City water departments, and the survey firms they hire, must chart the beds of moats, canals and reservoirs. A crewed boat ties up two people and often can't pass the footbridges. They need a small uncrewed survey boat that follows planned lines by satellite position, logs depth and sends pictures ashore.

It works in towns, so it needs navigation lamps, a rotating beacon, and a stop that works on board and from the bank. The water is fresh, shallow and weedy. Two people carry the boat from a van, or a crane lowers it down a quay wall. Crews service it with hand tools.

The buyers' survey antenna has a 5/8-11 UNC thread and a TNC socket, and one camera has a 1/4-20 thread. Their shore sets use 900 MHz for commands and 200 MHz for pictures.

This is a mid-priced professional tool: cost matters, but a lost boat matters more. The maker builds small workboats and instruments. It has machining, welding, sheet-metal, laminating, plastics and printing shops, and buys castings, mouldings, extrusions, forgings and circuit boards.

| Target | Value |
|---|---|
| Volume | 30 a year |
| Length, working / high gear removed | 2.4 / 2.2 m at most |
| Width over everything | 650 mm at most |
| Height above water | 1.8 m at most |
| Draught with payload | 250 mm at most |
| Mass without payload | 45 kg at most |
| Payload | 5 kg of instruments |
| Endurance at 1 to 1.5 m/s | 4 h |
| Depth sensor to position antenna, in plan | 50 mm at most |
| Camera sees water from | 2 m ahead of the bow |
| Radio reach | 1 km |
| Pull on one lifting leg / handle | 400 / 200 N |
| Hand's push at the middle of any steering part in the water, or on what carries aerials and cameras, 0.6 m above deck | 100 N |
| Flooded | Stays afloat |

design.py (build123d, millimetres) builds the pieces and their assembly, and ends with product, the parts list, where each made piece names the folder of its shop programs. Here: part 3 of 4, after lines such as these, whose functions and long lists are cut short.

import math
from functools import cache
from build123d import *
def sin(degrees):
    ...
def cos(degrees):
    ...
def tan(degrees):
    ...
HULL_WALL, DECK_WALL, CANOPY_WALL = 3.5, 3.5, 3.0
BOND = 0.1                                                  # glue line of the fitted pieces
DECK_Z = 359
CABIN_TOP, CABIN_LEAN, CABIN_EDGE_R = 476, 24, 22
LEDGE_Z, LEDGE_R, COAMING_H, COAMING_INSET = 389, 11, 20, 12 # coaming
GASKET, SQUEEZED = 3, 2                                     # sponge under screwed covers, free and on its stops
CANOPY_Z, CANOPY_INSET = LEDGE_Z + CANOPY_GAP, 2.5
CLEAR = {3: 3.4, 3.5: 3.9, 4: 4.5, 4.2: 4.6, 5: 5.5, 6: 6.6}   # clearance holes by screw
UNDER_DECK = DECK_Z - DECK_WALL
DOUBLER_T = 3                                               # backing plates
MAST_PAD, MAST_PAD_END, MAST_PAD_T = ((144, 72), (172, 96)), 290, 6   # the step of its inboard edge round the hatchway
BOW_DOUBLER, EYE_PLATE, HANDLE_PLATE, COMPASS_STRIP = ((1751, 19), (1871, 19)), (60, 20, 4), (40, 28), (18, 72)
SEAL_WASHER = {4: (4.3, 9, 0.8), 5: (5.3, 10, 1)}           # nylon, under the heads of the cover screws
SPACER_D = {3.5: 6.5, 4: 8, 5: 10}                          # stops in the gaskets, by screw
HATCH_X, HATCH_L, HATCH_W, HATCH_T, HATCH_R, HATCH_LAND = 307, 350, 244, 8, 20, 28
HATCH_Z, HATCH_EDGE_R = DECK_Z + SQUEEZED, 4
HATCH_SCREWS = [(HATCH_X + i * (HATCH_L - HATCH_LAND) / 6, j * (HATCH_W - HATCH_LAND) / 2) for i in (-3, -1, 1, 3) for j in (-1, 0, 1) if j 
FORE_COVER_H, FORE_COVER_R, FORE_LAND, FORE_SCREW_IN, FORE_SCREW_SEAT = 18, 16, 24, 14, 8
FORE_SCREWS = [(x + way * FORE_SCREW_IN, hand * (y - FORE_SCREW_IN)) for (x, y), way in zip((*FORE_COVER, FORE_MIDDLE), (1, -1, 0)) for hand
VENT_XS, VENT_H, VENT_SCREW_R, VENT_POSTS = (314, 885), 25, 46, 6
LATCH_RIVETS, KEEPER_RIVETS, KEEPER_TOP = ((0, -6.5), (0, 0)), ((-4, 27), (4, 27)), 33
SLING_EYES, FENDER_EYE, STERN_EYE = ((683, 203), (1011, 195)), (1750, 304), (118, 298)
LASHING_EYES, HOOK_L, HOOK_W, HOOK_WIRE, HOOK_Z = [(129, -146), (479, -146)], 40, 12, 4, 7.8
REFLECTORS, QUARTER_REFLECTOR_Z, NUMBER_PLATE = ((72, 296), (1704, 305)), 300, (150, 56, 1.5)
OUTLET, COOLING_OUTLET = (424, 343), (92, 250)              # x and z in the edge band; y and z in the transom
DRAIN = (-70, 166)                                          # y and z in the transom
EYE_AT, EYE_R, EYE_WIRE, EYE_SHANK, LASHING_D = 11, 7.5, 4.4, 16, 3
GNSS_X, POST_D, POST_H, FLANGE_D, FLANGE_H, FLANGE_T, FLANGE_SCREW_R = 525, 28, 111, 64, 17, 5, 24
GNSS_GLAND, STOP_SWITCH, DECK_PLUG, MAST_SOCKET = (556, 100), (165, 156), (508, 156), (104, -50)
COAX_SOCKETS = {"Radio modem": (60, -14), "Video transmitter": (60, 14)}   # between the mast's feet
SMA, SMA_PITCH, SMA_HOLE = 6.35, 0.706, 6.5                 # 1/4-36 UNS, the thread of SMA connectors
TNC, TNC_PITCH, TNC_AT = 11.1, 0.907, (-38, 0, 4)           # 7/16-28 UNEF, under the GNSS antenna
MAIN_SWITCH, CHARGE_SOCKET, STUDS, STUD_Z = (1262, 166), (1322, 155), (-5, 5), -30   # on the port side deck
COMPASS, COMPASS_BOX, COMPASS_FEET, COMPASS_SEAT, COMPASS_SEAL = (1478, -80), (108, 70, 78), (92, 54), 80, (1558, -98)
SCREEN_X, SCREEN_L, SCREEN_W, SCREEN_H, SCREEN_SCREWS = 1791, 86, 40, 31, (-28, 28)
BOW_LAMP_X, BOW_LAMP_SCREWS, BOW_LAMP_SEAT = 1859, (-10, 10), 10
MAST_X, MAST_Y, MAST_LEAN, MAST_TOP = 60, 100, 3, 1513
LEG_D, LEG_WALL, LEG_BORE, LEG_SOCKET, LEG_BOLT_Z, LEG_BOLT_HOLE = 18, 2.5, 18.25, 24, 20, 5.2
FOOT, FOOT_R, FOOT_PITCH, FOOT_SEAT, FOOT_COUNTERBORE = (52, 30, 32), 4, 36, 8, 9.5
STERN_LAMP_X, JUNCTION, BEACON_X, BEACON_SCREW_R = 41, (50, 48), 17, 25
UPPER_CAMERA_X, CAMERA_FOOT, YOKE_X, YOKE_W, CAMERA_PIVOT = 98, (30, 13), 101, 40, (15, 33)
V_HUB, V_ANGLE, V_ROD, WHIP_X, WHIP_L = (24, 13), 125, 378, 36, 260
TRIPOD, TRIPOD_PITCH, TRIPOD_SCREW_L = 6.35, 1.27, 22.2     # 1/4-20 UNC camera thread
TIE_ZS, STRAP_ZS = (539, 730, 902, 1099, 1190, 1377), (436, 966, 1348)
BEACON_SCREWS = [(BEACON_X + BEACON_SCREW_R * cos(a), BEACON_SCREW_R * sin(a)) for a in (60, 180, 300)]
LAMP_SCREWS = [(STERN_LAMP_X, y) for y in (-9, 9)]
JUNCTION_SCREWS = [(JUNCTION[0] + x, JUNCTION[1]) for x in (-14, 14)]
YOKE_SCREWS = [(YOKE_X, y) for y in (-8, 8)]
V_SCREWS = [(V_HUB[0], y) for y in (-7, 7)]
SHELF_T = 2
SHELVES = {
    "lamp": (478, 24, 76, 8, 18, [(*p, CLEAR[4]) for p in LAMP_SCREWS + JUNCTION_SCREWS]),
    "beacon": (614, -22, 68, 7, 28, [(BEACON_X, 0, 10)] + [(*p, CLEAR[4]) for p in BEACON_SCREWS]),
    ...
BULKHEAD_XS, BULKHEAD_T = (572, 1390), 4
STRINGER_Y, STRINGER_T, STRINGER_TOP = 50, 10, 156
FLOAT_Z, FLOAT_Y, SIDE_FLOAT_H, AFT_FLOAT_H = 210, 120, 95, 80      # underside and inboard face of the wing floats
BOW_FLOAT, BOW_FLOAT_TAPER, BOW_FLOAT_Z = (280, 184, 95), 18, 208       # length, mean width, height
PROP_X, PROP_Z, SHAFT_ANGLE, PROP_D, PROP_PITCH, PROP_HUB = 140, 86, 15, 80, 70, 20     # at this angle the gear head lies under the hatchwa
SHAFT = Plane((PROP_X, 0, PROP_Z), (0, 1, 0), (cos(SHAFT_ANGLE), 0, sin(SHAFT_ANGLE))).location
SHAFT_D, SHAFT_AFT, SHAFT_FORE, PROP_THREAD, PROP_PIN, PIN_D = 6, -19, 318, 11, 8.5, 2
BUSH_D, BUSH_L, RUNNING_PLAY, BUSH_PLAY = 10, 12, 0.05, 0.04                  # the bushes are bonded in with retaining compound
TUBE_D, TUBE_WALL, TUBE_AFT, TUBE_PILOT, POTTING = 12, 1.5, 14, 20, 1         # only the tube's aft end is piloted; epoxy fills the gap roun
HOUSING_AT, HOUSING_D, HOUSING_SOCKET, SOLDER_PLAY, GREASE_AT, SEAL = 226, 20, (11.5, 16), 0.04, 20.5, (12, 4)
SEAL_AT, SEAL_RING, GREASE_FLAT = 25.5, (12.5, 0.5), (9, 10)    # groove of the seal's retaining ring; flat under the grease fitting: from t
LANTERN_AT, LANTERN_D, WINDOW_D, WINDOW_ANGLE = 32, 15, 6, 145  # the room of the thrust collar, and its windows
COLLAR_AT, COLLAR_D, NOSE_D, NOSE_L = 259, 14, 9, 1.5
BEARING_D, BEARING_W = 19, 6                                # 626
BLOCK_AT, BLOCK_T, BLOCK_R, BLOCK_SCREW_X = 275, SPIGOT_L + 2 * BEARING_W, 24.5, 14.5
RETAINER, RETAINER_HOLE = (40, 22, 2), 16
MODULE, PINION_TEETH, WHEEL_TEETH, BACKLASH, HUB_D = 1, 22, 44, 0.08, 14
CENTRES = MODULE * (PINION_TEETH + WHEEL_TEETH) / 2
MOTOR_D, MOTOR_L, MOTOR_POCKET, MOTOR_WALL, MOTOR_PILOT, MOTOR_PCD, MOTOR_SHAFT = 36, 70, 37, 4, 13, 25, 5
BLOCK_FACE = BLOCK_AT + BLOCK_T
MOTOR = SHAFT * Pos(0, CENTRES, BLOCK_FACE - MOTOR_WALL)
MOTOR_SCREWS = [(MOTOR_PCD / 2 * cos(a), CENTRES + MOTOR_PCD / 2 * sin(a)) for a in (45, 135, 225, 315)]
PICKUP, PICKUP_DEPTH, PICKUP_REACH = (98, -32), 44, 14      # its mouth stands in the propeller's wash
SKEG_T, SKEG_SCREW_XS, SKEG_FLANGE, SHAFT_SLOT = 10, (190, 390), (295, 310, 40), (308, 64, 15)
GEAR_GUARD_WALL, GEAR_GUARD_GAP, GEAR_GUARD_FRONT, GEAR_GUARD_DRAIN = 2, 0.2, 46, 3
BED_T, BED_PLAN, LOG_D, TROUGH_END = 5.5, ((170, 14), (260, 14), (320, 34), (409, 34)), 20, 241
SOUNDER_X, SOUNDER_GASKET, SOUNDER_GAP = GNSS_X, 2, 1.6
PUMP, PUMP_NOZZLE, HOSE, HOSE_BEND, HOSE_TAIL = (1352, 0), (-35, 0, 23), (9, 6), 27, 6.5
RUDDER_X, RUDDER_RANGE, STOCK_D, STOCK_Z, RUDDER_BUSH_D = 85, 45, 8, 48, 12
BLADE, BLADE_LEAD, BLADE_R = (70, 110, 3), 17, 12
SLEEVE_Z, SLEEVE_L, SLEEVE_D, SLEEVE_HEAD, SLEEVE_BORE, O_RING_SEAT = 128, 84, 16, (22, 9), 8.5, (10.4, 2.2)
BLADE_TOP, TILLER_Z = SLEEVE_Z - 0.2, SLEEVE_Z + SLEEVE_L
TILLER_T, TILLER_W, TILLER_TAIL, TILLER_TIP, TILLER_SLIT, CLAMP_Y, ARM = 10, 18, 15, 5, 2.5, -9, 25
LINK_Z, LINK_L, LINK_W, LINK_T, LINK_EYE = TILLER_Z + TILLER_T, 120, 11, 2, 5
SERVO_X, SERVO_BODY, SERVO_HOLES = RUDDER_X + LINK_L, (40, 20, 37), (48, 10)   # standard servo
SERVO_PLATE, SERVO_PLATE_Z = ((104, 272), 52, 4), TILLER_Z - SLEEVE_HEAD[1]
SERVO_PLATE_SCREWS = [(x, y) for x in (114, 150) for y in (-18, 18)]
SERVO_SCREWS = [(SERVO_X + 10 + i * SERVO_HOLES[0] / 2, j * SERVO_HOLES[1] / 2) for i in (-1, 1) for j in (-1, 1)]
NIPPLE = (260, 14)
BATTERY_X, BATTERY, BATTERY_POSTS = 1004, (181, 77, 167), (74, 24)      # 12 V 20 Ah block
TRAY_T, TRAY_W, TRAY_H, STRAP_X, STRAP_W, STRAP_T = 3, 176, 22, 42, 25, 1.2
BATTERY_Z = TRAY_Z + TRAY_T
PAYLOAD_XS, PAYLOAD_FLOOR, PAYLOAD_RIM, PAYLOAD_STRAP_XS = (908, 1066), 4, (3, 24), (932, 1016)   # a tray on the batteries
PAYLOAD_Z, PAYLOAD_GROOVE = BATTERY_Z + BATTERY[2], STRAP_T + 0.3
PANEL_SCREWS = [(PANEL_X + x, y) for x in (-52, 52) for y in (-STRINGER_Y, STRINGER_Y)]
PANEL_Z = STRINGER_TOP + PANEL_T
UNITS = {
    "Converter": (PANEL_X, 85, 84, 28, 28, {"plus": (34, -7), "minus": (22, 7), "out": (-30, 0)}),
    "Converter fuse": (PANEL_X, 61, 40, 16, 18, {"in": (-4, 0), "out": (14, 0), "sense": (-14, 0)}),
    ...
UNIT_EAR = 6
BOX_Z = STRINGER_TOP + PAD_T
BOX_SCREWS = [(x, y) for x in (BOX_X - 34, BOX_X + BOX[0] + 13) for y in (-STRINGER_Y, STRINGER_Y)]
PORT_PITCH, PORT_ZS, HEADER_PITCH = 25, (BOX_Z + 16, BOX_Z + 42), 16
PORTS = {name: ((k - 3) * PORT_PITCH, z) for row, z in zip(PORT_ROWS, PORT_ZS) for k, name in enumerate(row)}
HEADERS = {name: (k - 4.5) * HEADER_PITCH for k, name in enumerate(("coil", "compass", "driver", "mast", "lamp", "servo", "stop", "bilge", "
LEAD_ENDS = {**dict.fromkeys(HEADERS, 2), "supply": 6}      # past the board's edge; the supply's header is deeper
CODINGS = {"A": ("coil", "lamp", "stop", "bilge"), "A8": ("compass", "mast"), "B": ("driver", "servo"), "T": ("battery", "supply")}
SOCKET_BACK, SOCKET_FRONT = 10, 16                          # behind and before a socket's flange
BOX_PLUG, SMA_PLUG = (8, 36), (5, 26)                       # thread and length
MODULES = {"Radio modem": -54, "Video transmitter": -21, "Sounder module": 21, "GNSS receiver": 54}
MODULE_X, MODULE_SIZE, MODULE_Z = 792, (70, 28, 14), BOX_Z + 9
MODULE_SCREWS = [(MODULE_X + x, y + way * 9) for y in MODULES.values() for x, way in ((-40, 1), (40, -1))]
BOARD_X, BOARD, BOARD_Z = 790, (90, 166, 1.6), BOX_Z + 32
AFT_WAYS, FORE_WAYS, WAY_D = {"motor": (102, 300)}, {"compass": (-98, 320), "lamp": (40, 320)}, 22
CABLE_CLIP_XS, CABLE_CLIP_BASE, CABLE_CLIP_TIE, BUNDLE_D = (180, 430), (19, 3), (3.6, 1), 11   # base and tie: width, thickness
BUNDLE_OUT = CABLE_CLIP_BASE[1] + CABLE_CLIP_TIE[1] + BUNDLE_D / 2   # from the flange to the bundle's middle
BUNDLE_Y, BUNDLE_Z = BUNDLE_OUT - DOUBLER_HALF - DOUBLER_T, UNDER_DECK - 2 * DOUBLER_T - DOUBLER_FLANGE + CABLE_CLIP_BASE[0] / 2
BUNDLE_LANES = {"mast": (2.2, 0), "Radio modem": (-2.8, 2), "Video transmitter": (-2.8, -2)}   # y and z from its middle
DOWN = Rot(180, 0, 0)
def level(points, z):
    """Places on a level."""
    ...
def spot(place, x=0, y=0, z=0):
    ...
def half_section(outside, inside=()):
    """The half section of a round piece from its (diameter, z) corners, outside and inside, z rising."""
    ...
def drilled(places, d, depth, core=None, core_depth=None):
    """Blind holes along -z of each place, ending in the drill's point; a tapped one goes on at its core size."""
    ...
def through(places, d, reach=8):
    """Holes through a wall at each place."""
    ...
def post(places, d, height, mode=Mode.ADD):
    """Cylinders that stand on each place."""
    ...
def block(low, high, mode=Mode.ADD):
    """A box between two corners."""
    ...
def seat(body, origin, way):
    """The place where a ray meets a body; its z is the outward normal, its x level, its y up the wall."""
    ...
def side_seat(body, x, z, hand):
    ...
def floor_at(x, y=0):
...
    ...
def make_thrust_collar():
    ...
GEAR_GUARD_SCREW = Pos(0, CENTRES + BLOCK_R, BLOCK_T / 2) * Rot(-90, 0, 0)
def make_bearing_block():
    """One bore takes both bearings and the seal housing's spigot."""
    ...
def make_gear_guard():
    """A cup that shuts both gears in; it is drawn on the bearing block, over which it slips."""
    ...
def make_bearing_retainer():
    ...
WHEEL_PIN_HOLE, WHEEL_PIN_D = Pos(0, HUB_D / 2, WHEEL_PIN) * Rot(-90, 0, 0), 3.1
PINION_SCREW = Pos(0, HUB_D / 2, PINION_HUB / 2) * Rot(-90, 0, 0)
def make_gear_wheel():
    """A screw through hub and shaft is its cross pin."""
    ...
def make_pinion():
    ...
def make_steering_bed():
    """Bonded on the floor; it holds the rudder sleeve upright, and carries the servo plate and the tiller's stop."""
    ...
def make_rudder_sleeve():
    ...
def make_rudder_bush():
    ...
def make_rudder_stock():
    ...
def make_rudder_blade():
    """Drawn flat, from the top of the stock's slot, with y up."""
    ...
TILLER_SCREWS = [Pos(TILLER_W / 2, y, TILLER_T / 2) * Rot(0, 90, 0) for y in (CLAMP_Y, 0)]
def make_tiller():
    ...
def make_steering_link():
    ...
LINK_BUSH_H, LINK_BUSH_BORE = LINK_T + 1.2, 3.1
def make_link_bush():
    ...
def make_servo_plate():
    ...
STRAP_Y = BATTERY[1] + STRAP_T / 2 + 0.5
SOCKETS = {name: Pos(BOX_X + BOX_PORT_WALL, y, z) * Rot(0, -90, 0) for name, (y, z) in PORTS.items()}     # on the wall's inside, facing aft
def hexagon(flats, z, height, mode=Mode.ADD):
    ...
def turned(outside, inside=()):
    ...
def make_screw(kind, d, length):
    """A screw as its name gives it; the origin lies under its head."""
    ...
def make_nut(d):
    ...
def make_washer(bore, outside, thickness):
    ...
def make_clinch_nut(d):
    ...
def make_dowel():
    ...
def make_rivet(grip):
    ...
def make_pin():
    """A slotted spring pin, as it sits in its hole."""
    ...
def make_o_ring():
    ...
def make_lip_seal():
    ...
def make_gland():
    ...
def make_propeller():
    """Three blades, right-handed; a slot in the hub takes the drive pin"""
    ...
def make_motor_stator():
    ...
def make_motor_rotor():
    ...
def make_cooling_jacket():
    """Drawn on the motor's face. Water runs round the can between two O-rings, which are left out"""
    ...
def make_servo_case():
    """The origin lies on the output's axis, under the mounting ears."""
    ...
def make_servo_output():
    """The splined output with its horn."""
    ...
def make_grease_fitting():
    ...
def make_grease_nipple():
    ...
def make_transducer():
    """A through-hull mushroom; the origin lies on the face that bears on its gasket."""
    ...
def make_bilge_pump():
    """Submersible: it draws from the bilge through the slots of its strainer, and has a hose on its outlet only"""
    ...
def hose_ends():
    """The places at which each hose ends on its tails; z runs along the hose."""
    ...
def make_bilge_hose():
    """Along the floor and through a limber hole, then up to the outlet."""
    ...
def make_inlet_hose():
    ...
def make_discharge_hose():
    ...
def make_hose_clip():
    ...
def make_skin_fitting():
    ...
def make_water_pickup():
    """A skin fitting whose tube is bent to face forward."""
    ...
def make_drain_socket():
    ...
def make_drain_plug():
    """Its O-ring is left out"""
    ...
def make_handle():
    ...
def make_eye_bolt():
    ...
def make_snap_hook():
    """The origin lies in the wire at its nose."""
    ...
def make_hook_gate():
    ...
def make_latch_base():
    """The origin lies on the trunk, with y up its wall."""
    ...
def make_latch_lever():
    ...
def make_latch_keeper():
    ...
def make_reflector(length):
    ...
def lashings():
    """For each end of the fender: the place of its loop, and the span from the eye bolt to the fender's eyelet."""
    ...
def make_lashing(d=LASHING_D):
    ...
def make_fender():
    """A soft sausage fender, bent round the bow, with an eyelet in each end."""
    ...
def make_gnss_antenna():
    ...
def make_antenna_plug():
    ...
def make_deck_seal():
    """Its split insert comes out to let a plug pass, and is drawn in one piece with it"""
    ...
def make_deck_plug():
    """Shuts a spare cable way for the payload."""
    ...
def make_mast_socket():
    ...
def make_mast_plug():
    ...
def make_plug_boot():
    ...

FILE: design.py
def make_sma_plug():
    thread, length = SMA_PLUG
    with BuildPart() as plug:
        revolve(half_section([(6.5, 0), (5, length - thread)]), Axis.Z)
        hexagon(8, -thread, thread + 2)
        post([Pos(0, 0, -thread)], SMA, thread, Mode.SUBTRACT)
    return plug.part


def make_bulkhead_grommet():
    back = -BULKHEAD_T
    return turned([(WAY_D - 1, back - 2), (WAY_D + 1.2, back), (WAY_D, back), (WAY_D, 0), (WAY_D + 4, 0), (WAY_D + 3, 2)], [(WAY_D - 4, back - 2), (WAY_D - 4, 2)])


def deck_unit(top):
    """A sealed barrel M20 with a flange on deck, and two terminals under it."""
    with BuildPart() as unit:
        revolve(half_section([(20, STUD_Z + 5), (20, 0), (32, 0), (32, 3), *top]), Axis.Z)
        post(level([(x, 0) for x in STUDS], STUD_Z), 6, 5)
    return unit.part


def make_main_switch():
    with BuildPart() as switch:
        add(deck_unit([(22, 4), (22, 11)]))
        block((-12, -2.5, 11), (12, 2.5, 25))
    return switch.part


def make_charge_socket():
    return deck_unit([(28, 3), (28, 16), (24, 18)])


def make_stop_switch():
    with BuildPart() as switch:
        block((-13, -8, -22), (13, 8, 0))
        revolve(half_section([(12, 0), (12, 8), (3, 8), (4.4, 21)]), Axis.Z)
    return switch.part


def make_switch_boot():
    with BuildPart() as boot:
        revolve(half_section([(14, 0), (14, 6), (8, 11), (7, 19), (4, 21)]), Axis.Z)
        hexagon(16, 0, 4)
        revolve(half_section([(12, 0), (12, 5.2), (4.6, 5.2), (4.6, 18.5)]), Axis.Z, mode=Mode.SUBTRACT)
    return boot.part


def make_compass_box():
    length, width, height = COMPASS_BOX
    corners = [(x - COMPASS[0], y - COMPASS[1]) for x, y in COMPASS_SCREWS]
    with BuildPart() as box:
        block((-length / 2, -width / 2, 4), (length / 2, width / 2, 4 + height))
        fillet(box.edges(), 3)
        post(level(corners, 0), 11, 5)
        post(level([(0, width / 2 - 8), (0, 8 - width / 2)], 4 + height), 6, 2)
        post([Pos(length / 2, COMPASS_SEAL[1] - COMPASS[1], 30) * Rot(0, 90, 0)], 11, 6)
        with Locations(level(corners, 4 + height)):
            CounterBoreHole(CLEAR[4] / 2, 3.8, 4 + height - COMPASS_SEAT)
    return box.part


def make_bow_lamp():
    with BuildPart() as lamp:
        block((-16, -19, 0), (16, 19, 31))
        fillet(lamp.edges().filter_by(Axis.X).group_by(Axis.Z)[-1], 7)
        with Locations([(0, y, 31) for y in BOW_LAMP_SCREWS]):
            CounterBoreHole(CLEAR[4] / 2, 4, 31 - BOW_LAMP_SEAT)
    return lamp.part


def make_side_lens(hand):
    with BuildPart() as lens:
        with BuildSketch(Plane.XY.offset(2)):
            SlotCenterPoint((10, 0), (23, 0), 34)
            with Locations((16, 0)):
                Rectangle(40, 20, align=(Align.MIN, Align.MIN if hand > 0 else Align.MAX), mode=Mode.INTERSECT)
        extrude(amount=27)
    return lens.part


def make_stern_lamp():
    with BuildPart() as lamp:
        Cylinder(17, 32, align=(Align.CENTER, Align.CENTER, Align.MIN))
        fillet(lamp.faces().sort_by(Axis.Z)[-1].edges(), 10)
        drilled([Pos(0, y) * DOWN for _, y in LAMP_SCREWS], 4, 9)
    return lamp.part


def make_junction_box():
    with BuildPart() as box:
        block((-22, -19, 0), (22, 19, 24))
        fillet(box.edges().filter_by(Axis.Z), 4)
        drilled([Pos(x - JUNCTION[0], 0) * DOWN for x, _ in JUNCTION_SCREWS], 4, 9)
    return box.part


def make_beacon_foot():
    with BuildPart() as foot:
        revolve(half_section([(76, 0), (76, 12)]), Axis.Z)
        drilled([Pos(x - BEACON_X, y) * DOWN for x, y in BEACON_SCREWS], 4, 9)
    return foot.part


def make_beacon_base():
    return turned([(78, 12), (80, 13), (80, 40)])


def make_beacon_globe():
    with BuildPart() as globe:
        revolve(half_section([(79, 40), (75, 103)]), Axis.Z)
        fillet(globe.faces().sort_by(Axis.Z)[-1].edges(), 10)
    return globe.part


def make_upper_camera():
    with BuildPart() as camera:
        block((-23, -18, 0), (20, 18, 35))
        fillet(camera.edges().filter_by(Axis.X), 5)
        with Locations(Pos(20, 0, 18) * Rot(0, 90, 0)):
            add(turned([(28, 0), (28, 4), (34, 4), (34, 10), (30, 12)], [(0, 0), (0, 9), (22, 9), (26, 12)]))
        post([Pos(-23, 0, 11) * Rot(0, -90, 0)], 9, 8)
        drilled([DOWN], TRIPOD, 8.5)
    return camera.part


def make_lower_camera():
    """The origin lies on its pivot."""
    with BuildPart() as camera:
        with Locations(Rot(0, 90, 0)):
            add(turned([(12, -31), (30, -18), (35, -10), (35, 17), (58, 18), (58, 30)], [(0, -31), (0, 24), (40, 24), (52, 30)]))
        post([Pos(0, -YOKE_W / 2) * Rot(-90, 0, 0)], 14, YOKE_W)
        drilled([Rot(90 * hand, 0, 0) * Pos(0, 0, YOKE_W / 2) for hand in (-1, 1)], 4, 9)
    return camera.part


V_RODS = [Pos(-22, 0, V_HUB[1]) * Rot(0, angle - 90, 0) for angle in (V_ANGLE / 2, -V_ANGLE / 2)]


def make_v_hub():
    with BuildPart() as hub:
        block((-32, -14, 0), (7, 14, 2 * V_HUB[1]))
        fillet(hub.edges().filter_by(Axis.Y).group_by(Axis.X)[0], 8)
        post(V_RODS, 11, 56)
        post([Pos(-30, 0, V_HUB[1] - 2) * Rot(0, -90, 0)], 12, 14)
        drilled([Pos(0, y) * DOWN for _, y in V_SCREWS], 4, 9)
    return hub.part


def make_v_rod():
    return turned([(8, 56), (8, V_ROD - 22)])


def make_v_tip():
    return turned([(10, V_ROD - 22), (10, V_ROD - 2), (6, V_ROD)])


def make_whip_antenna():
    return turned([(12, -16), (12, 0), (16, 0), (16, 6), (13, 10), (12, 60), (10, WHIP_L - 3), (6, WHIP_L)])


def make_coax_plug():
    return turned([(7, -42), (14, -32), (14, -10), (16, -10), (16, 0)], [(0, -42), (0, -9), (12, -9), (12, 0)])


def make_tie(width):
    """A band round a mast leg and the cables behind it."""
    with BuildPart() as tie:
        with BuildSketch():
            with Locations((-2.75, 0)):
                SlotCenterToCenter(5.5, LEG_D + 2)
                SlotCenterToCenter(5.5, LEG_D, mode=Mode.SUBTRACT)
        extrude(amount=width / 2, both=True)
    return tie.part


def make_cable_clip():
    """A bonded tie mount with its tie, as one piece; the origin lies in the middle of the bundle"""
    (side, base_t), (tie_w, tie_t) = CABLE_CLIP_BASE, CABLE_CLIP_TIE
    with BuildPart() as clip:
        with BuildSketch(Plane.YZ):
            Circle(BUNDLE_D / 2 + tie_t)
            with Locations((-BUNDLE_OUT, 0)):
                Rectangle(BUNDLE_OUT, BUNDLE_D / 2, align=(Align.MIN, Align.CENTER))
            Circle(BUNDLE_D / 2, mode=Mode.SUBTRACT)
        extrude(amount=tie_w / 2, both=True)
        block((-side / 2, -BUNDLE_OUT, -side / 2), (side / 2, base_t - BUNDLE_OUT, side / 2))
    return clip.part


def make_battery():
    length, width, height = BATTERY
    with BuildPart() as battery:
        Box(length, width, height, align=(Align.CENTER, Align.CENTER, Align.MIN))
        fillet(battery.edges().filter_by(Axis.Z), 3)
        post([Pos(BATTERY_POSTS[0], y, height) for y in (-BATTERY_POSTS[1], BATTERY_POSTS[1])], 11, 5)
    return battery.part


def make_terminal_cap():
    return turned([(16, 0), (16, 6), (7, 11)], [(10.6, 0), (10.6, 5), (4.2, 5), (4.2, 11)])


def strap(height, buckle):
    """A loop of webbing as wide as both batteries, with its buckle between two corners."""
    with BuildPart() as loop:
        with BuildSketch(Plane.YZ):
            with Locations((0, height / 2)):
                RectangleRounded(2 * STRAP_Y + STRAP_T, height + 2 * STRAP_T, STRAP_T)
                Rectangle(2 * STRAP_Y - STRAP_T, height, mode=Mode.SUBTRACT)
        extrude(amount=STRAP_W / 2, both=True)
        block(*buckle)
    return loop.part


def make_battery_strap():
    """Under the battery tray and over the payload tray's floor, buckled at the side."""
    height = TRAY_T + BATTERY[2] + PAYLOAD_FLOOR
    return strap(height, ((-16, STRAP_Y, height - 50), (16, STRAP_Y + 9, height - 10)))


def make_payload_strap():
    """Drawn tight on the empty tray; its tail, which lets it out round the payload, is left off"""
    height = PAYLOAD_RIM[1] - PAYLOAD_GROOVE
    return strap(height, ((-16, -20, height + 0.5), (16, 20, height + 10)))


def make_unit(name):
    """A unit of the power panel, with two ears and its terminals."""
    _, _, length, width, height, terminals = UNITS[name]
    with BuildPart() as unit:
        Box(length, width, height, align=(Align.CENTER, Align.CENTER, Align.MIN))
        fillet(unit.edges().filter_by(Axis.Z), 2)
        block((-length / 2 - 2 * UNIT_EAR, -6, 0), (length / 2 + 2 * UNIT_EAR, 6, 3))
        through([Pos(way * (length / 2 + UNIT_EAR), 0) for way in (-1, 1)], CLEAR[4], 4)
        post(level(terminals.values(), height), 8, 4)
        if name == "Motor driver":
            with GridLocations(6, 0, 8, 1):
                Box(2, width - 4, height + 10, align=(Align.CENTER, Align.CENTER, Align.MIN))
    return unit.part


def make_module():
    """A cased radio, sounder or receiver: aerial socket aft, plug forward."""
    length, width, height = MODULE_SIZE
    with BuildPart() as module:
        Box(length, width, height, align=(Align.CENTER, Align.CENTER, Align.MIN))
        block((-length / 2 - 9, -width / 2, 0), (length / 2 + 9, width / 2, 3))
        through([Pos(x - MODULE_X, y - MODULES["Radio modem"]) for x, y in MODULE_SCREWS[:2]], 3.2, 4)
        for way in (-1, 1):
            post([Pos(way * length / 2, 0, height / 2) * Rot(0, 90 * way, 0)], 6.4, 8)
    return module.part


# ================================================================ Cables
def cable(d, finish, *points, bend=3.6):
    """A cable along straight runs between points, rounded at each corner."""
    points = [Vector(p) for p in points]
    runs = [b - a for a, b in zip(points, points[1:])]
    way = [(points[0], runs[0])]
    for k, (corner, before, after) in enumerate(zip(points[1:], runs, runs[1:])):
        room = min(before.length * (0.5 if k else 0.98), after.length * (0.5 if k < len(runs) - 2 else 0.98))
        back = min(max(bend * d * tan(before.get_angle(after) / 2), 2 * d), 0.98 * room)
        way += [(corner - before.normalized() * back, before), (corner + after.normalized() * back, after)]
    way.append((points[-1], runs[-1]))
    return {"d": d, "finish": finish, "through": [["hull", [round(v, 2) for v in p], [round(v, 4) for v in t.normalized()]] for p, t in way]}


def terminal(unit, name, above=0):
    x, y, _, _, height, terminals = UNITS[unit]
    return x + terminals[name][0], y + terminals[name][1], PANEL_Z + height + 4 + above


def battery_post(battery, pole, above=0):
    return BATTERY_X + BATTERY_POSTS[0], battery * (BATTERY[1] / 2 + 0.25) + pole * BATTERY_POSTS[1], BATTERY_Z + BATTERY[2] + 5 + above


def jumper(finish, a, b, height, d=4):
    """A wire that rises from one terminal and drops on another."""
    return cable(d, finish, a, (*a[:2], height), (*b[:2], height), b, bend=3.3)


def from_deck(place, stud, unit, name, height, finish="red plastic"):
    """A wire from a terminal under the port side deck, inboard over the float and down to the power panel."""
    x, y, under = place[0] + STUDS[stud], place[1], FLOAT_Z + SIDE_FLOAT_H + 10
    end = terminal(unit, name)
    return cable(4, finish, (x, y, DECK_Z + STUD_Z), (x, y, under), (x, 100, under), (x, end[1], height), (*end[:2], height), end, bend=3.3)


def from_box(port, x):
    """From a plug on the box's wall, aft as far as x."""
    thread, length = SMA_PLUG if port in MODULES else BOX_PLUG
    return spot(SOCKETS[port], z=SOCKET_FRONT + length - thread), (x, *PORTS[port])


def forward(port, x, lane, end):
    """From a plug on the box's wall, round the box and along a lane beside the batteries."""
    z = PORTS[port][1]
    return *from_box(port, x), (x, lane, z), (end, lane, z)


def onto(unit, name, height):
    return (*terminal(unit, name)[:2], height), terminal(unit, name)


def in_box(finish, x, y, z, port):
    """The lead of a socket in the box's wall."""
    return cable(3, finish, (x, y, z), (x - 12, y, z), spot(SOCKETS[port], z=-SOCKET_BACK - 11), spot(SOCKETS[port], z=-SOCKET_BACK))


def on_leg(z, hand=-1, lane=0):
    """A place in one of three lanes behind a mast leg."""
    return MAST_X - 11.3 * cos(24 * lane), hand * leg_y(z) + 11.3 * sin(24 * lane), z


def through_clips(port, past):
    """A lead's lane in the bundle, from ahead of the fore clip to so far past the aft one."""
    (aft, fore), (y, z) = CABLE_CLIP_XS, BUNDLE_LANES[port]
    return [(x, BUNDLE_Y + y, BUNDLE_Z + z) for x in (fore + 24, aft - past)]


def harness():
    black, red, grey = "black rubber", "red plastic", "grey plastic"
    radio, video = COAX_SOCKETS.values()
    coax_below, coax_above = (UNDER_DECK - DOUBLER_T + z for z in (-SOCKET_BACK, SOCKET_FRONT + SMA_PLUG[1] - SMA_PLUG[0]))
    junction_top = SHELVES["lamp"][0] + 24
    upper_z, lower_z = SHELVES["upper camera"][0] + CAMERA_FOOT[1] + 11, SHELVES["lower camera"][0] + CAMERA_PIVOT[1]
    antenna_z = DECK_Z + FLANGE_H + POST_H
    pump = floor_at(*PUMP)
    grease = SHAFT * Pos(0, 0, HOUSING_AT) * GREASE_PORT
    nipple_z = SERVO_PLATE_Z + SERVO_PLATE[2] - 12
    hank = [(BEACON_X + x, y, z) for y, low, high in ((0, 516, 596), (6, 526, 600)) for x, z in ((0, low), (30, low), (30, high), (0, high))]     # the beacon's spare lead
    loop_x, board_z = BOARD_X + BOARD[0] / 2, BOARD_Z + BOARD[2] + 3.5
    return [
        # 24 V wires of 4 mm2
        jumper(red, battery_post(1, 1), terminal("Fuse", "in"), 338),
        jumper(red, battery_post(1, -1), battery_post(-1, 1), 338),
        jumper(black, battery_post(-1, -1), terminal("Minus bar", "battery"), 338),
        from_deck(MAIN_SWITCH, 0, "Fuse", "out", 226),
        from_deck(MAIN_SWITCH, 1, "Contactor", "in", 246),
        from_deck(CHARGE_SOCKET, 0, "Fuse", "charge", 238),
        from_deck(CHARGE_SOCKET, 1, "Minus bar", "charge", 200, black),
        jumper(red, terminal("Contactor", "out"), terminal("Motor driver", "plus"), 218),
        jumper(black, terminal("Motor driver", "minus"), terminal("Minus bar", "driver"), 232),
        jumper(red, terminal("Contactor", "aux"), terminal("Converter fuse", "in"), 218),
        # Behind the converter's fuse, 1.5 mm2
        jumper(red, terminal("Converter fuse", "out"), terminal("Converter", "plus"), 204, 3),
        jumper(black, terminal("Converter", "minus"), terminal("Minus bar", "converter"), 258, 3),
        # Along the port side: motor, supply, battery line, pump and bow lamp
        cable(7, black, *reversed(onto("Motor driver", "motor", 300)), (1100, *AFT_WAYS["motor"]), (480, *AFT_WAYS["motor"]), (300, 70, 285), (300, 0, 240),
              spot(MOTOR, z=-MOTOR_L - 40), spot(MOTOR, z=-MOTOR_L)),
        cable(5, black, *forward("supply", 630, 109, 1060), (1110, 109, 222), *onto("Converter", "out", 222), bend=3.2),
        cable(3, red, *forward("battery", 634, 109, 1158), (1158, 109, 208), *onto("Converter fuse", "sense", 208)),
        cable(4, black, *forward("bilge", 618, 116, 1240), (1300, 40, 186), (spot(pump, z=62).X, 0, 186), spot(pump, z=62)),
        cable(4, black, *from_box("lamp", 632), (632, 0, 270), (700, 100, 274), (1110, 100, 274), (1200, 40, 312), (1350, *FORE_WAYS["lamp"]), (1500, *FORE_WAYS["lamp"]),
              (BOW_LAMP_X, 0, 324), (BOW_LAMP_X, 0, DECK_Z)),
        # Along the starboard side: contactor coil, driver and compass
        cable(4, grey, *forward("coil", 632, -106, 1040), (1110, -106, 234), *onto("Contactor", "coil", 234)),
        cable(4, grey, *forward("driver", 620, -114, 1060), (1112, -114, 214), *onto("Motor driver", "signal", 214)),
        cable(4, black, *forward("compass", 632, -109, 1240), (1340, *FORE_WAYS["compass"]), (COMPASS_SEAL[0], *FORE_WAYS["compass"]), (*COMPASS_SEAL, DECK_Z + 30),
              (COMPASS[0] + COMPASS_BOX[0] / 2 + 6, COMPASS_SEAL[1], DECK_Z + 30)),
        # Aft bay
        cable(4, grey, *from_box("servo", 554), (520, -10, 240), (340, -44, 240), (276, 0, 186), (SERVO_X + SERVO_BODY[0] - 10, 0, 186)),
        cable(4, grey, *from_box("stop", 550), (500, 70, 316), (240, 100, 316), (STOP_SWITCH[0] + 30, STOP_SWITCH[1], 312), (*STOP_SWITCH, 312), (*STOP_SWITCH, UNDER_DECK - 22)),
        cable(4, black, *from_box("Sounder module", 556), spot(floor_at(SOUNDER_X), z=50), spot(floor_at(SOUNDER_X), z=30 - HULL_WALL - SOUNDER_GAP)),
        cable(4, "white plastic", spot(grease, z=15), spot(grease, z=40), (330, 49, 150), (NIPPLE[0], NIPPLE[1], 150), (*NIPPLE, nipple_z)),
        # GNSS coax, looped round the post
        cable(3, black, *from_box("GNSS receiver", 552), (552, 66, 296), (*GNSS_GLAND, 330), (*GNSS_GLAND, 408), (GNSS_X + 26, -22, 412), (GNSS_X - 16, -24, 412), (GNSS_X - 44, -8, 438),
              (GNSS_X + TNC_AT[0], 0, antenna_z - 28), (GNSS_X + TNC_AT[0], 0, antenna_z - 16)),
        # From the box to the mast's three deck sockets
        cable(6.5, black, *from_box("mast", 548), (530, -40, 324), *through_clips("mast", 20), (*MAST_SOCKET, 312), (*MAST_SOCKET, DECK_Z - 16), bend=3.2),
        cable(4, black, *from_box("Radio modem", 548), (524, -76, 312), *through_clips("Radio modem", 48), (*radio, 312), (*radio, coax_below)),
        cable(4, black, *from_box("Video transmitter", 528), (512, -66, 304), *through_clips("Video transmitter", 40), (*video, 312), (*video, coax_below)),
        # Mast: trunk cable and two coaxes from their plugs, and the leads from the junction box
        cable(6.5, black, (*MAST_SOCKET, DECK_Z + 18), (*MAST_SOCKET, 456), (100, -20, junction_top - 10), (98, JUNCTION[1], junction_top - 10), (JUNCTION[0] + 22, JUNCTION[1], junction_top - 10), bend=3.2),
        cable(4, black, (*radio, coax_above), (*radio, 406), on_leg(424), on_leg(1390), (WHIP_X, 0, 1436), (WHIP_X, 0, MAST_TOP - SHELF_T - 48)),
        cable(4, black, (*video, coax_above), (*video, 420), (40, -40, 440), on_leg(446, lane=1), on_leg(918, lane=1), (8, -9, 956), (8, -9, SHELVES["antenna"][0])),
        cable(4, black, (UPPER_CAMERA_X - 31, 0, upper_z), (22, 0, upper_z), (-10, -30, 776), on_leg(744, lane=-1), on_leg(530, lane=-1), (10, -90, 528), (10, JUNCTION[1] - 10, 532),
              (JUNCTION[0] - 10, JUNCTION[1] - 10, 532), (JUNCTION[0] - 10, JUNCTION[1] - 10, junction_top)),
        cable(4, black, (YOKE_X + CAMERA_PIVOT[0] - 31, 0, lower_z), (66, 0, lower_z), (62, 40, 730), (28, 66, 770), on_leg(715, 1), on_leg(565, 1), (JUNCTION[0], JUNCTION[1] + 10, 530), (JUNCTION[0], JUNCTION[1] + 10, junction_top)),
        cable(4, "white plastic", (BEACON_X, 0, SHELVES["beacon"][0]), *hank, (BEACON_X, 12, 560), (JUNCTION[0] + 10, JUNCTION[1] - 8, 534), (JUNCTION[0] + 10, JUNCTION[1] - 8, junction_top), bend=3.3),
        cable(4, black, (STERN_LAMP_X, 17, junction_top - 14), (STERN_LAMP_X, JUNCTION[1] - 19, junction_top - 14)),
        # In the box: from the wall's sockets to the board and the modules, and from the board's fore edge to the modules, a supply pair and a signal pair each
        *[in_box(grey, BOARD_X - BOARD[0] / 2 + LEAD_ENDS[port], y, board_z, port) for port, y in HEADERS.items()],
        *[in_box(black, MODULE_X - MODULE_SIZE[0] / 2 - 8, y, PORT_ZS[0], port) for port, y in MODULES.items()],
        *[cable(3, finish, (loop_x - 2, y, board_z), (loop_x + 18, y, board_z), (loop_x + 18, y, PORT_ZS[0]), (MODULE_X + MODULE_SIZE[0] / 2 + 8, y, PORT_ZS[0]), bend=3.2)
          for middle in MODULES.values() for y, finish in ((middle - 1.6, red), (middle + 1.6, grey))],
    ]


def ropes():
    """The lifting sling, laid on the canopy, and the stern line with its tail. The sling's four legs are equal and meet at the knot, so that it lifts over the centre of mass."""
    rope, top, knot_x = "#e4e0d4 fabric", CABIN_TOP + 2, 1092
    (x0, y0), (x1, y1) = SLING_EYES
    hook, hook_z = HOOK_L - HOOK_WIRE, DECK_Z + 6
    sling = []
    for hand in (-1, 1):
        for points in (
            [(x0 + hook, y0, hook_z), (x0 + hook + 2, 184, 396), (x0 + 32, 134, top + 2), (x0 + 28, 20, top + 4 + 3 * hand), (x0 - 16, -50, top + 4), (x0 - 18, -100, top + 26),
             (VENT_XS[1] - 80, -64, top + 18), (VENT_XS[1] + 50, -48, top + 30), (1040, -18, top + 5), (knot_x, -8, top + 3)],
            [(x1 - hook, y1, hook_z), (x1 - 82, 188, 404), (x1 - 170, 141, top), (x0 + 60, 92, top + 8), (x0 - 2, 60, top + 4), (x0 - 2, 22, top + 28),
             (VENT_XS[1] - 80, 26, top + 28), (VENT_XS[1] + 50, 26, top + 30), (1040, 8, top + 5), (knot_x, 3, top + 3)],
        ):
            sling.append(cable(6, rope, *[(x, hand * y, z) for x, y, z in points]))
    knot = [(knot_x + 15 * cos(a), a / 45 - 8, top + 18 + 17 * sin(a)) for a in range(-90, 811, 60)]
    stern = hull_eyes()[2]
    return [
        *sling,
        cable(6, rope, *knot, (1130, 0, top - 5), (1160, 0, top - 14)),
        cable(6, rope, (MAST_X - 14, 92, 598), (34, 96, 545), (48, 104, 520), (44, 104, 478), (20, 106, 420), (-32, 112, 355), (-42, 116, 292), (-14, 140, 282), spot(stern, -14, 0, EYE_AT), spot(stern, z=EYE_AT)),
        cable(6, rope, spot(stern, z=EYE_AT), spot(stern, 0, -20, 9), spot(stern, 0, -38, 6)),
    ]


if __name__ == "__main__":
    # ============================================================ Places
    def copies_of(piece, places):
        return [place * piece for place in places]

    def handle_place(a, b):
        chord = (b.position - a.position).normalized() * (1 if a.position.Y < 0 else -1)
        normal = Plane(a).z_dir + Plane(b).z_dir
        return Plane((a.position + b.position) / 2, chord, normal - chord * normal.dot(chord)).location

    def under(places, depth):
        """The places on the far side of what is depth thick, facing away from it."""
        return [p * Pos(0, 0, -depth) * DOWN for p in places]

    def lifted(places, height):
        return [p * Pos(0, 0, height) for p in places]

    def along(s, y=0):
        return SHAFT * Pos(0, y, s)

    def on_shelf(name, points=((0, 0),)):
        return level(points, SHELVES[name][0])

    handles = [handle_place(a, b) for a, b in zip(handle_bolts()[::2], handle_bolts()[1::2])]
    handle_plates = under(handle_bolts(), HULL_WALL + BOND)
    eyes = level(DECK_EYES, DECK_Z) + hull_eyes() + level(LASHING_EYES, DECK_Z)
    eye_plates, eye_washers = under(eyes[:4], DECK_WALL), under(eyes[4:7], HULL_WALL) + under(eyes[7:], DECK_WALL)
    hook_tilt = math.degrees(math.asin((HOOK_Z - HOOK_WIRE / 2) / HOOK_L))
    hook_planes = [eye * Pos(0, 0, HOOK_Z) * Rot(0, 0, turn) * Rot(0, hook_tilt, 0) for eye, turn in zip(eyes, (0, 180, 0, 180))]
    hooks = [place * turn for place, turn in zip(hook_planes, (Rot(), DOWN, DOWN, Rot()))]
    cooling_outlet, drain, pickup = transom_seat(*COOLING_OUTLET), transom_seat(*DRAIN), keel_seat(*PICKUP)
    outlet_nuts = under([outlet()], DECK_WALL) + under([cooling_outlet, pickup], HULL_WALL)
    clips = lifted([end for ends in hose_ends().values() for end in ends], 4)
    deck_nuts = under(level([COMPASS_SEAL, DECK_PLUG, MAIN_SWITCH, CHARGE_SOCKET], DECK_Z), DECK_WALL)
    hatch_screws, cover_screws = level(HATCH_SCREWS, HATCH_Z + HATCH_T), level(FORE_SCREWS, HATCH_Z + FORE_SCREW_SEAT)
    reflectors = [side_seat(hull_body(0), x, z, hand) for x, z in REFLECTORS for hand in (-1, 1)]
    quarter_reflectors = [seat(hull_body(0), (-20, hand * 226, QUARTER_REFLECTOR_Z), (1, -hand, 0)) for hand in (-1, 1)]
    number_plate = transom_seat(0, 284)
    vents = [Pos(VENT_XS[0], 0, HATCH_Z + HATCH_T), Pos(VENT_XS[1], 0, CABIN_TOP - CANOPY_INSET)]
    cowl_screws = [vent * COWL * p for vent in vents for p in COWL_SCREWS]
    vent_fixings = [p for x, vent, t in zip(VENT_XS, vents, (HATCH_T, CANOPY_WALL)) for p in under(level(vent_screws(x), vent.position.Z), t)]
    latch_rivets = [latch * Pos(x, y, 1) for latch in latches() for x, y in LATCH_RIVETS]
    keeper_rivets = [latch * Pos(x, y, 1 - CANOPY_INSET) for latch in latches() for x, y in KEEPER_RIVETS]
    feet = [Pos(MAST_X, -MAST_Y, DECK_Z) * Rot(0, 0, 180), Pos(MAST_X, MAST_Y, DECK_Z)]
    legs = [foot * LEG for foot in feet]
    leg_bolts = [foot * LEG_BOLT * Pos(0, 0, FOOT[1] / 2) for foot in feet]
    ties = [Pos(MAST_X, -leg_y(z), z) * Rot(-MAST_LEAN, 0, 0) for z in TIE_ZS]

    straps = [Pos(MAST_X, hand * leg_y(z), z) * Rot(hand * MAST_LEAN, 0, 0) for hand, z in [*[(-1, z) for z in STRAP_ZS], (1, 402)]]
    camera_pivot = Pos(YOKE_X + CAMERA_PIVOT[0], 0, SHELVES["lower camera"][0] + CAMERA_PIVOT[1])
    pivot_screws = [camera_pivot * Rot(90 * hand, 0, 0) * Pos(0, 0, YOKE_W / 2 + YOKE["t"]) for hand in (-1, 1)]
    v_hub = Pos(V_HUB[0], 0, SHELVES["antenna"][0])
    beacon, bow_lamp = Pos(BEACON_X, 0, SHELVES["beacon"][0]), Pos(BOW_LAMP_X, 0, DECK_Z)
    mast_screws = under([*on_shelf("lamp", LAMP_SCREWS + JUNCTION_SCREWS), *on_shelf("beacon", BEACON_SCREWS), *on_shelf("antenna", V_SCREWS)], SHELF_T)
    pinion = along(BLOCK_FACE + 1, CENTRES)
    collar = along(COLLAR_AT) * Rot(0, 0, WINDOW_ANGLE)
    bearings = [along(BLOCK_FACE - k * BEARING_W) for k in (2, 1)]
    grommets = [Pos(BULKHEAD_XS[0] + BULKHEAD_T, y, z) * Rot(0, 90, 0) for y, z in AFT_WAYS.values()] + [Pos(BULKHEAD_XS[1], y, z) * Rot(0, -90, 0) for y, z in FORE_WAYS.values()]
    transducer = floor_at(SOUNDER_X) * Pos(0, 0, -HULL_WALL - SOUNDER_GAP)
    drive_pin, wheel_screw = SHAFT * PROP_PIN_HOLE * Pos(0, 0, -HUB_D / 2), along(BLOCK_FACE) * WHEEL_PIN_HOLE
    guard_screw = along(BLOCK_AT) * GEAR_GUARD_SCREW * Pos(0, 0, GEAR_GUARD_GAP + GEAR_GUARD_WALL)
    grease_fitting = along(HOUSING_AT) * GREASE_PORT
    tiller = Pos(RUDDER_X, 0, TILLER_Z)
    set_screws = [collar * COLLAR_SCREW, pinion * PINION_SCREW * Pos(0, 0, -1), tiller * TILLER_SCREWS[1] * Pos(0, 0, -1.5)]
    servo_z = SERVO_PLATE_Z + SERVO_PLATE[2]
    link_pins = level([(RUDDER_X, ARM), (SERVO_X, ARM)], LINK_Z + LINK_BUSH_H)
    rack_screws = level(BOX_SCREWS, BOX_Z + 5) + level(PANEL_SCREWS, PANEL_Z)
    units = {name: Pos(x, y, PANEL_Z) for name, (x, y, *_) in UNITS.items()}
    modules = {name: Pos(MODULE_X, y, MODULE_Z) for name, y in MODULES.items()}
    box_sockets, box_coaxes = [SOCKETS[port] for port in HEADERS], [SOCKETS[port] for port in MODULES]
    coded = {coding: [SOCKETS[port] for port in ports] for coding, ports in CODINGS.items()}
    deck_coaxes = level(COAX_SOCKETS.values(), UNDER_DECK - DOUBLER_T)
    gland, mast_socket, antenna = Pos(*GNSS_GLAND, DECK_Z), Pos(*MAST_SOCKET, DECK_Z), Pos(GNSS_X, 0, DECK_Z + FLANGE_H + POST_H)
    flange_screws = [Pos(GNSS_X + x, y, DECK_Z + FLANGE_T) for x, y in FLANGE_SCREWS]
    m3_button, m4_button, module, stringer = make_screw("ISO7380", 3, 8), make_screw("ISO7380", 4, 10), make_module(), make_stringer()

    assembly = Compound(children=[
        Location() * make_hull(),  # Hull-1
        Location() * make_deck(),  # Deck-1
        Location() * make_seam_adhesive(),  # Seam adhesive-1
        *copies_of(make_dowel(), lifted(seam_pins(), -HULL_WALL)),  # Seam pin
        Location() * make_edge_trim(),  # Edge trim-1
        Location() * make_canopy(),  # Canopy-1
        Location() * make_aft_lug(),  # Aft lug-1
        Location() * make_fore_lug(),  # Fore lug-1
        Pos(0, 0, LEDGE_Z) * make_canopy_gasket(),  # Canopy gasket-1
        *copies_of(make_latch_base(), latches()),  # Latch base
        *copies_of(make_latch_lever(), latches()),  # Latch lever
        *copies_of(make_latch_keeper(), latches()),  # Latch keeper
        *copies_of(make_rivet(DECK_WALL + 1), latch_rivets),  # Latch rivet
        *copies_of(make_rivet(CANOPY_WALL + 1), keeper_rivets),  # Keeper rivet
        Pos(0, 0, UNDER_DECK - DOUBLER_T) * make_aft_doubler(),  # Aft doubler-1
        *copies_of(make_clinch_nut(5), under(level(DOUBLER_NUTS, UNDER_DECK), DOUBLER_T)),  # Doubler nut
        *copies_of(make_mast_pad(), [Pos(0, 0, UNDER_DECK - DOUBLER_T) * DOWN, Pos(0, 0, UNDER_DECK - DOUBLER_T - MAST_PAD_T)]),  # Mast pad
        Pos(0, 0, DECK_Z) * make_hatch_gasket(),  # Hatch gasket-1
        Pos(0, 0, HATCH_Z) * make_aft_hatch(),  # Aft hatch-1
        *copies_of(make_washer(5.3, SPACER_D[5], SQUEEZED), level(HATCH_SCREWS, DECK_Z)),  # Hatch spacer
        *copies_of(make_washer(*SEAL_WASHER[5]), hatch_screws),  # Hatch washer
        *copies_of(make_screw("ISO7380", 5, 25), lifted(hatch_screws, SEAL_WASHER[5][2])),  # Hatch screw
        Pos(0, 0, UNDER_DECK - DOUBLER_T) * make_fore_doubler(),  # Fore doubler-1
        *copies_of(make_clinch_nut(4), under(level(FORE_SCREWS, UNDER_DECK), DOUBLER_T)),  # Cover nut
        Pos(0, 0, DECK_Z) * make_fore_gasket(),  # Fore gasket-1
        Pos(0, 0, HATCH_Z) * make_fore_cover(),  # Fore cover-1
        *copies_of(make_washer(*SEAL_WASHER[4]), cover_screws),  # Cover washer
        *copies_of(make_screw("ISO7380", 4, 20), lifted(cover_screws, SEAL_WASHER[4][2])),  # Cover screw
        *copies_of(make_vent_base(), vents),  # Vent base
        *copies_of(make_vent_cowl(), [vent * COWL for vent in vents]),  # Vent cowl
        *copies_of(make_screw("TAPPING", 2.9, 9.5), cowl_screws),  # Cowl screw
        *copies_of(make_screw("TAPPING", 3.5, 16), vent_fixings),  # Vent screw
        *copies_of(make_handle(), handles),  # Handle
        *copies_of(make_screw("ISO7380", 6, 20), lifted(handle_bolts(), 7)),  # Handle bolt
        *copies_of(make_handle_plate(), handle_plates),  # Handle plate
        *copies_of(make_clinch_nut(6), lifted(handle_plates, DOUBLER_T)),  # Handle nut
        *copies_of(make_eye_bolt(), eyes),  # Eye bolt
        *copies_of(make_washer(5.3, 15, 1.2), eye_washers),  # Eye washer
        *copies_of(make_eye_plate(), eye_plates),  # Eye plate
        *copies_of(make_nut(5), lifted(eye_plates, EYE_PLATE[2]) + lifted(eye_washers, 1.2)),  # Eye nut
        *copies_of(make_snap_hook(), hooks),  # Sling hook
        *copies_of(make_hook_gate(), hooks),  # Hook gate
        *copies_of(make_reflector(38), reflectors),  # Reflector
        *copies_of(make_reflector(20), quarter_reflectors),  # Quarter reflector
        number_plate * make_number_plate(),  # Number plate-1
        Location() * make_fender(),  # Fender-1
        *copies_of(make_lashing(), [place for place, _ in lashings()]),  # Lashing
        outlet() * make_skin_fitting(),  # Bilge outlet-1
        cooling_outlet * make_skin_fitting(),  # Cooling outlet-1
        pickup * make_water_pickup(),  # Water pick-up-1
        *copies_of(make_nut(10), outlet_nuts),  # Outlet nut
        drain * make_drain_socket(),  # Drain socket-1
        drain * make_drain_plug(),  # Drain plug-1
        under([drain], HULL_WALL)[0] * make_nut(16),  # Drain nut-1
        Pos(GNSS_X, 0, DECK_Z) * make_gnss_flange(),  # GNSS flange-1
        *copies_of(make_screw("ISO7380", 5, 16), flange_screws),  # Flange screw
        Pos(GNSS_X, 0, DECK_Z + FLANGE_H) * make_gnss_post(),  # GNSS post-1
        antenna * make_gnss_antenna(),  # GNSS antenna-1
        antenna * Pos(TNC_AT) * make_antenna_plug(),  # Antenna plug-1
        gland * make_gland(),  # Gland-1
        under([gland], DECK_WALL)[0] * make_nut(12),  # Gland nut-1
        mast_socket * make_mast_socket(),  # Mast socket-1
        under([mast_socket], DECK_WALL + DOUBLER_T)[0] * make_nut(16),  # Mast socket nut-1
        mast_socket * make_mast_plug(),  # Mast plug-1
        mast_socket * make_plug_boot(),  # Plug boot-1
        Pos(*COMPASS_SEAL, DECK_Z) * make_deck_seal(),  # Deck seal-1
        Pos(*DECK_PLUG, DECK_Z) * make_deck_plug(),  # Deck plug-1
        Pos(*MAIN_SWITCH, DECK_Z) * make_main_switch(),  # Main switch-1
        Pos(*CHARGE_SOCKET, DECK_Z) * make_charge_socket(),  # Charge socket-1
        *copies_of(make_nut(20), deck_nuts),  # Deck seal nut
        Pos(*STOP_SWITCH, UNDER_DECK) * make_stop_switch(),  # Stop switch-1
        Pos(*STOP_SWITCH, DECK_Z) * make_switch_boot(),  # Switch boot-1
        Pos(*COMPASS, DECK_Z) * make_compass_box(),  # Compass-1
        *copies_of(make_screw("ISO4762", 4, 90), level(COMPASS_SCREWS, DECK_Z + COMPASS_SEAT)),  # Compass screw
        *copies_of(make_compass_strip(), [Pos(COMPASS[0] + way * COMPASS_FEET[0] / 2, COMPASS[1], UNDER_DECK - DOUBLER_T) for way in (-1, 1)]),  # Compass strip
        *copies_of(make_clinch_nut(4), under(level(COMPASS_SCREWS, UNDER_DECK), DOUBLER_T)),  # Compass nut
        bow_lamp * make_bow_lamp(),  # Bow lamp-1
        bow_lamp * make_side_lens(-1),  # Green lens-1
        bow_lamp * make_side_lens(1),  # Red lens-1
        *copies_of(make_screw("ISO4762", 4, 20), level(BOW_SCREWS, DECK_Z + BOW_LAMP_SEAT)),  # Lamp screw
        Pos(SCREEN_X, 0, DECK_Z) * make_lamp_screen(),  # Lamp screen-1
        *copies_of(make_screw("ISO7380", 4, 12), level(SCREEN_BOLTS, DECK_Z + SCREEN["t"])),  # Screen screw
        Pos(0, 0, UNDER_DECK - DOUBLER_T) * make_bow_doubler(),  # Bow doubler-1
        *copies_of(make_clinch_nut(4), under(level(SCREEN_BOLTS + BOW_SCREWS, UNDER_DECK), DOUBLER_T)),  # Bow nut

        *copies_of(make_mast_foot(), feet),  # Mast foot
        *copies_of(make_screw("ISO4762", 5, 20), level(FOOT_SCREWS, DECK_Z + FOOT_SEAT)),  # Foot screw
        *copies_of(make_mast_leg(), legs),  # Mast leg
        *copies_of(make_screw("ISO7380", 5, 40), leg_bolts),  # Leg bolt
        *copies_of(make_nut(5), under(leg_bolts, FOOT[1])),  # Leg nut
        Pos(0, 0, SHELVES["lamp"][0] - SHELF_T) * make_lamp_shelf(),  # Lamp shelf-1
        Pos(0, 0, SHELVES["beacon"][0] - SHELF_T) * make_beacon_shelf(),  # Beacon shelf-1
        Pos(0, 0, SHELVES["lower camera"][0] - SHELF_T) * make_lower_camera_shelf(),  # Lower camera shelf-1
        Pos(0, 0, SHELVES["upper camera"][0] - SHELF_T) * make_upper_camera_shelf(),  # Upper camera shelf-1
        Pos(0, 0, SHELVES["antenna"][0] - SHELF_T) * make_antenna_shelf(),  # Antenna shelf-1
        Pos(0, 0, MAST_TOP - SHELF_T) * make_mast_head(),  # Mast head-1
        Pos(STERN_LAMP_X, 0, SHELVES["lamp"][0]) * make_stern_lamp(),  # Stern lamp-1
        Pos(*JUNCTION, SHELVES["lamp"][0]) * make_junction_box(),  # Junction box-1
        beacon * make_beacon_foot(),  # Beacon foot-1
        beacon * make_beacon_base(),  # Beacon base-1
        beacon * make_beacon_globe(),  # Beacon globe-1
        v_hub * make_v_hub(),  # V antenna hub-1
        *copies_of(make_v_rod(), [v_hub * p for p in V_RODS]),  # V antenna rod
        *copies_of(make_v_tip(), [v_hub * p for p in V_RODS]),  # V antenna tip
        *copies_of(make_screw("ISO7380", 4, 8), mast_screws),  # Shelf screw
        Pos(YOKE_X, 0, SHELVES["lower camera"][0]) * make_camera_yoke(),  # Camera yoke-1
        *copies_of(m4_button, lifted(on_shelf("lower camera", YOKE_SCREWS), YOKE["t"])),  # Yoke screw
        *copies_of(make_nut(4), under(on_shelf("lower camera", YOKE_SCREWS), SHELF_T)),  # Yoke nut
        camera_pivot * make_lower_camera(),  # Lower camera-1
        *copies_of(make_screw("ISO4762", 4, 8), pivot_screws),  # Pivot screw
        Pos(UPPER_CAMERA_X, 0, SHELVES["upper camera"][0]) * make_camera_foot(),  # Camera foot-1
        Pos(UPPER_CAMERA_X, 0, SHELVES["upper camera"][0] + CAMERA_FOOT[1]) * make_upper_camera(),  # Upper camera-1
        Pos(UPPER_CAMERA_X, 0, SHELVES["upper camera"][0] - SHELF_T) * DOWN * make_screw("ISO7380", TRIPOD, TRIPOD_SCREW_L),  # Camera screw-1
        Pos(WHIP_X, 0, MAST_TOP) * make_whip_antenna(),  # Whip antenna-1
        Pos(WHIP_X, 0, MAST_TOP - SHELF_T) * DOWN * make_nut(12),  # Whip nut-1
        Pos(WHIP_X, 0, MAST_TOP - SHELF_T - 6) * make_coax_plug(),  # Coax plug-1
        *copies_of(make_tie(3.6), ties),  # Cable tie
        *copies_of(make_tie(13), straps),  # Cable strap

        Plane.YZ.offset(BULKHEAD_XS[0]).location * make_aft_bulkhead(),  # Aft bulkhead-1
        Plane.YZ.offset(BULKHEAD_XS[1]).location * make_fore_bulkhead(),  # Fore bulkhead-1
        *copies_of(make_bulkhead_grommet(), grommets),  # Bulkhead grommet
        *copies_of(make_cable_clip(), [Pos(x, BUNDLE_Y, BUNDLE_Z) for x in CABLE_CLIP_XS]),  # Cable clip
        *copies_of(stringer, [Pos(0, y + STRINGER_T / 2, 0) * Rot(90, 0, 0) for y in (-STRINGER_Y, STRINGER_Y)]),  # Stringer
        *copies_of(make_side_float(), [Pos(0, 0, FLOAT_Z + SIDE_FLOAT_H / 2) * turn for turn in (DOWN, Rot())]),  # Side float
        *copies_of(make_aft_float(), [Pos(0, 0, FLOAT_Z + AFT_FLOAT_H / 2) * turn for turn in (DOWN, Rot())]),  # Aft float
        Pos(BULKHEAD_XS[1] + BULKHEAD_T + BOW_FLOAT[0] / 2, 0, BOW_FLOAT_Z) * make_bow_float(),  # Bow float-1

        Location() * make_skeg(),  # Skeg-1
        Location() * make_drive_bed(),  # Drive bed-1
        *copies_of(make_screw("TAPPING", 4.2, 19), lifted([floor_at(x) for x in SKEG_SCREW_XS], BED_T)),  # Skeg screw
        Location() * make_shaft_potting(),  # Shaft potting-1
        along(TUBE_AFT) * make_stern_tube(),  # Stern tube-1
        along(HOUSING_AT) * make_seal_housing(),  # Seal housing-1
        along(TUBE_AFT) * make_shaft_bush(),  # Shaft bush-1
        along(HOUSING_AT + SEAL_AT) * make_lip_seal(),  # Lip seal-1
        along(HOUSING_AT + RING_AT + 0.05) * make_washer(10.7, SEAL_RING[0], 0.4),  # Seal ring-1
        grease_fitting * make_grease_fitting(),  # Grease fitting-1
        along(BLOCK_AT) * make_bearing_block(),  # Bearing block-1
        *copies_of(make_screw("ISO4762", 4, 25), [along(BLOCK_FACE + RETAINER[2]) * Pos(x, y) for x, y in BLOCK_SCREWS]),  # Block screw
        *copies_of(make_washer(10.8, BEARING_D, BEARING_W), bearings),  # Bearing outer ring
        *copies_of(make_washer(SHAFT_D, 10.2, BEARING_W), bearings),  # Bearing inner ring
        along(BLOCK_FACE) * make_bearing_retainer(),  # Bearing retainer-1
        MOTOR * make_motor_stator(),  # Motor stator-1
        MOTOR * make_motor_rotor(),  # Motor rotor-1
        MOTOR * make_cooling_jacket(),  # Cooling jacket-1
        Location() * make_inlet_hose(),  # Inlet hose-1
        Location() * make_discharge_hose(),  # Discharge hose-1
        *copies_of(make_screw("ISO4762", 3, 8), [along(BLOCK_FACE) * Pos(x, y) for x, y in MOTOR_SCREWS]),  # Motor screw
        pinion * make_pinion(),  # Pinion-1
        SHAFT * make_propeller_shaft(),  # Propeller shaft-1
        collar * make_thrust_collar(),  # Thrust collar-1
        along(BLOCK_FACE) * make_gear_wheel(),  # Gear wheel-1
        wheel_screw * make_screw("ISO4762", 3, 16),  # Wheel screw-1
        drive_pin * make_pin(),  # Drive pin-1
        *copies_of(make_screw("ISO4026", 3, 4), set_screws),  # Set screw
        along(BLOCK_AT) * make_gear_guard(),  # Gear guard-1
        guard_screw * make_screw("ISO7380", 3, 8),  # Guard screw-1
        SHAFT * make_propeller(),  # Propeller-1
        along(-PROP_HUB / 2) * DOWN * make_nut(5),  # Propeller nut-1

        Location() * make_steering_bed(),  # Steering bed-1
        Pos(RUDDER_X, 0, SLEEVE_Z) * make_rudder_sleeve(),  # Rudder sleeve-1
        *copies_of(make_rudder_bush(), [Pos(RUDDER_X, 0, SLEEVE_Z), Pos(RUDDER_X, 0, TILLER_Z) * DOWN]),  # Rudder bush
        Pos(RUDDER_X, 0, TILLER_Z - BUSH_L - O_RING_SEAT[1] / 2) * make_o_ring(),  # Stock O-ring-1
        Pos(RUDDER_X, 0, STOCK_Z) * make_rudder_stock(),  # Rudder stock-1
        Pos(RUDDER_X, BLADE[2] / 2, BLADE_TOP) * Rot(90, 0, 0) * make_rudder_blade(),  # Rudder blade-1
        tiller * make_tiller(),  # Tiller-1
        tiller * TILLER_SCREWS[0] * make_screw("ISO4762", 3, 16),  # Tiller screw-1
        Pos(0, 0, SERVO_PLATE_Z) * make_servo_plate(),  # Servo plate-1
        *copies_of(make_screw("TAPPING", 4.2, 16), level(SERVO_PLATE_SCREWS, servo_z)),  # Plate screw
        Pos(SERVO_X, 0, servo_z) * make_servo_case(),  # Servo case-1
        Pos(SERVO_X, 0, servo_z) * make_servo_output(),  # Servo output-1
        *copies_of(m3_button, level(SERVO_SCREWS, servo_z + 2.5)),  # Servo screw
        Pos(RUDDER_X + LINK_L / 2, ARM, LINK_Z + 0.1) * make_steering_link(),  # Steering link-1
        *copies_of(make_link_bush(), [p * DOWN for p in link_pins]),  # Link bush
        *copies_of(m3_button, link_pins),  # Link screw
        Pos(*NIPPLE, servo_z) * make_grease_nipple(),  # Grease nipple-1

        transducer * make_transducer(),  # Transducer-1
        transducer * make_washer(20, 44, SOUNDER_GASKET),  # Transducer gasket-1
        floor_at(SOUNDER_X) * make_nut(20),  # Transducer nut-1
        floor_at(*PUMP) * make_bilge_pump(),  # Bilge pump-1
        Location() * make_bilge_hose(),  # Bilge hose-1

        *copies_of(make_hose_clip(), clips),  # Hose clip
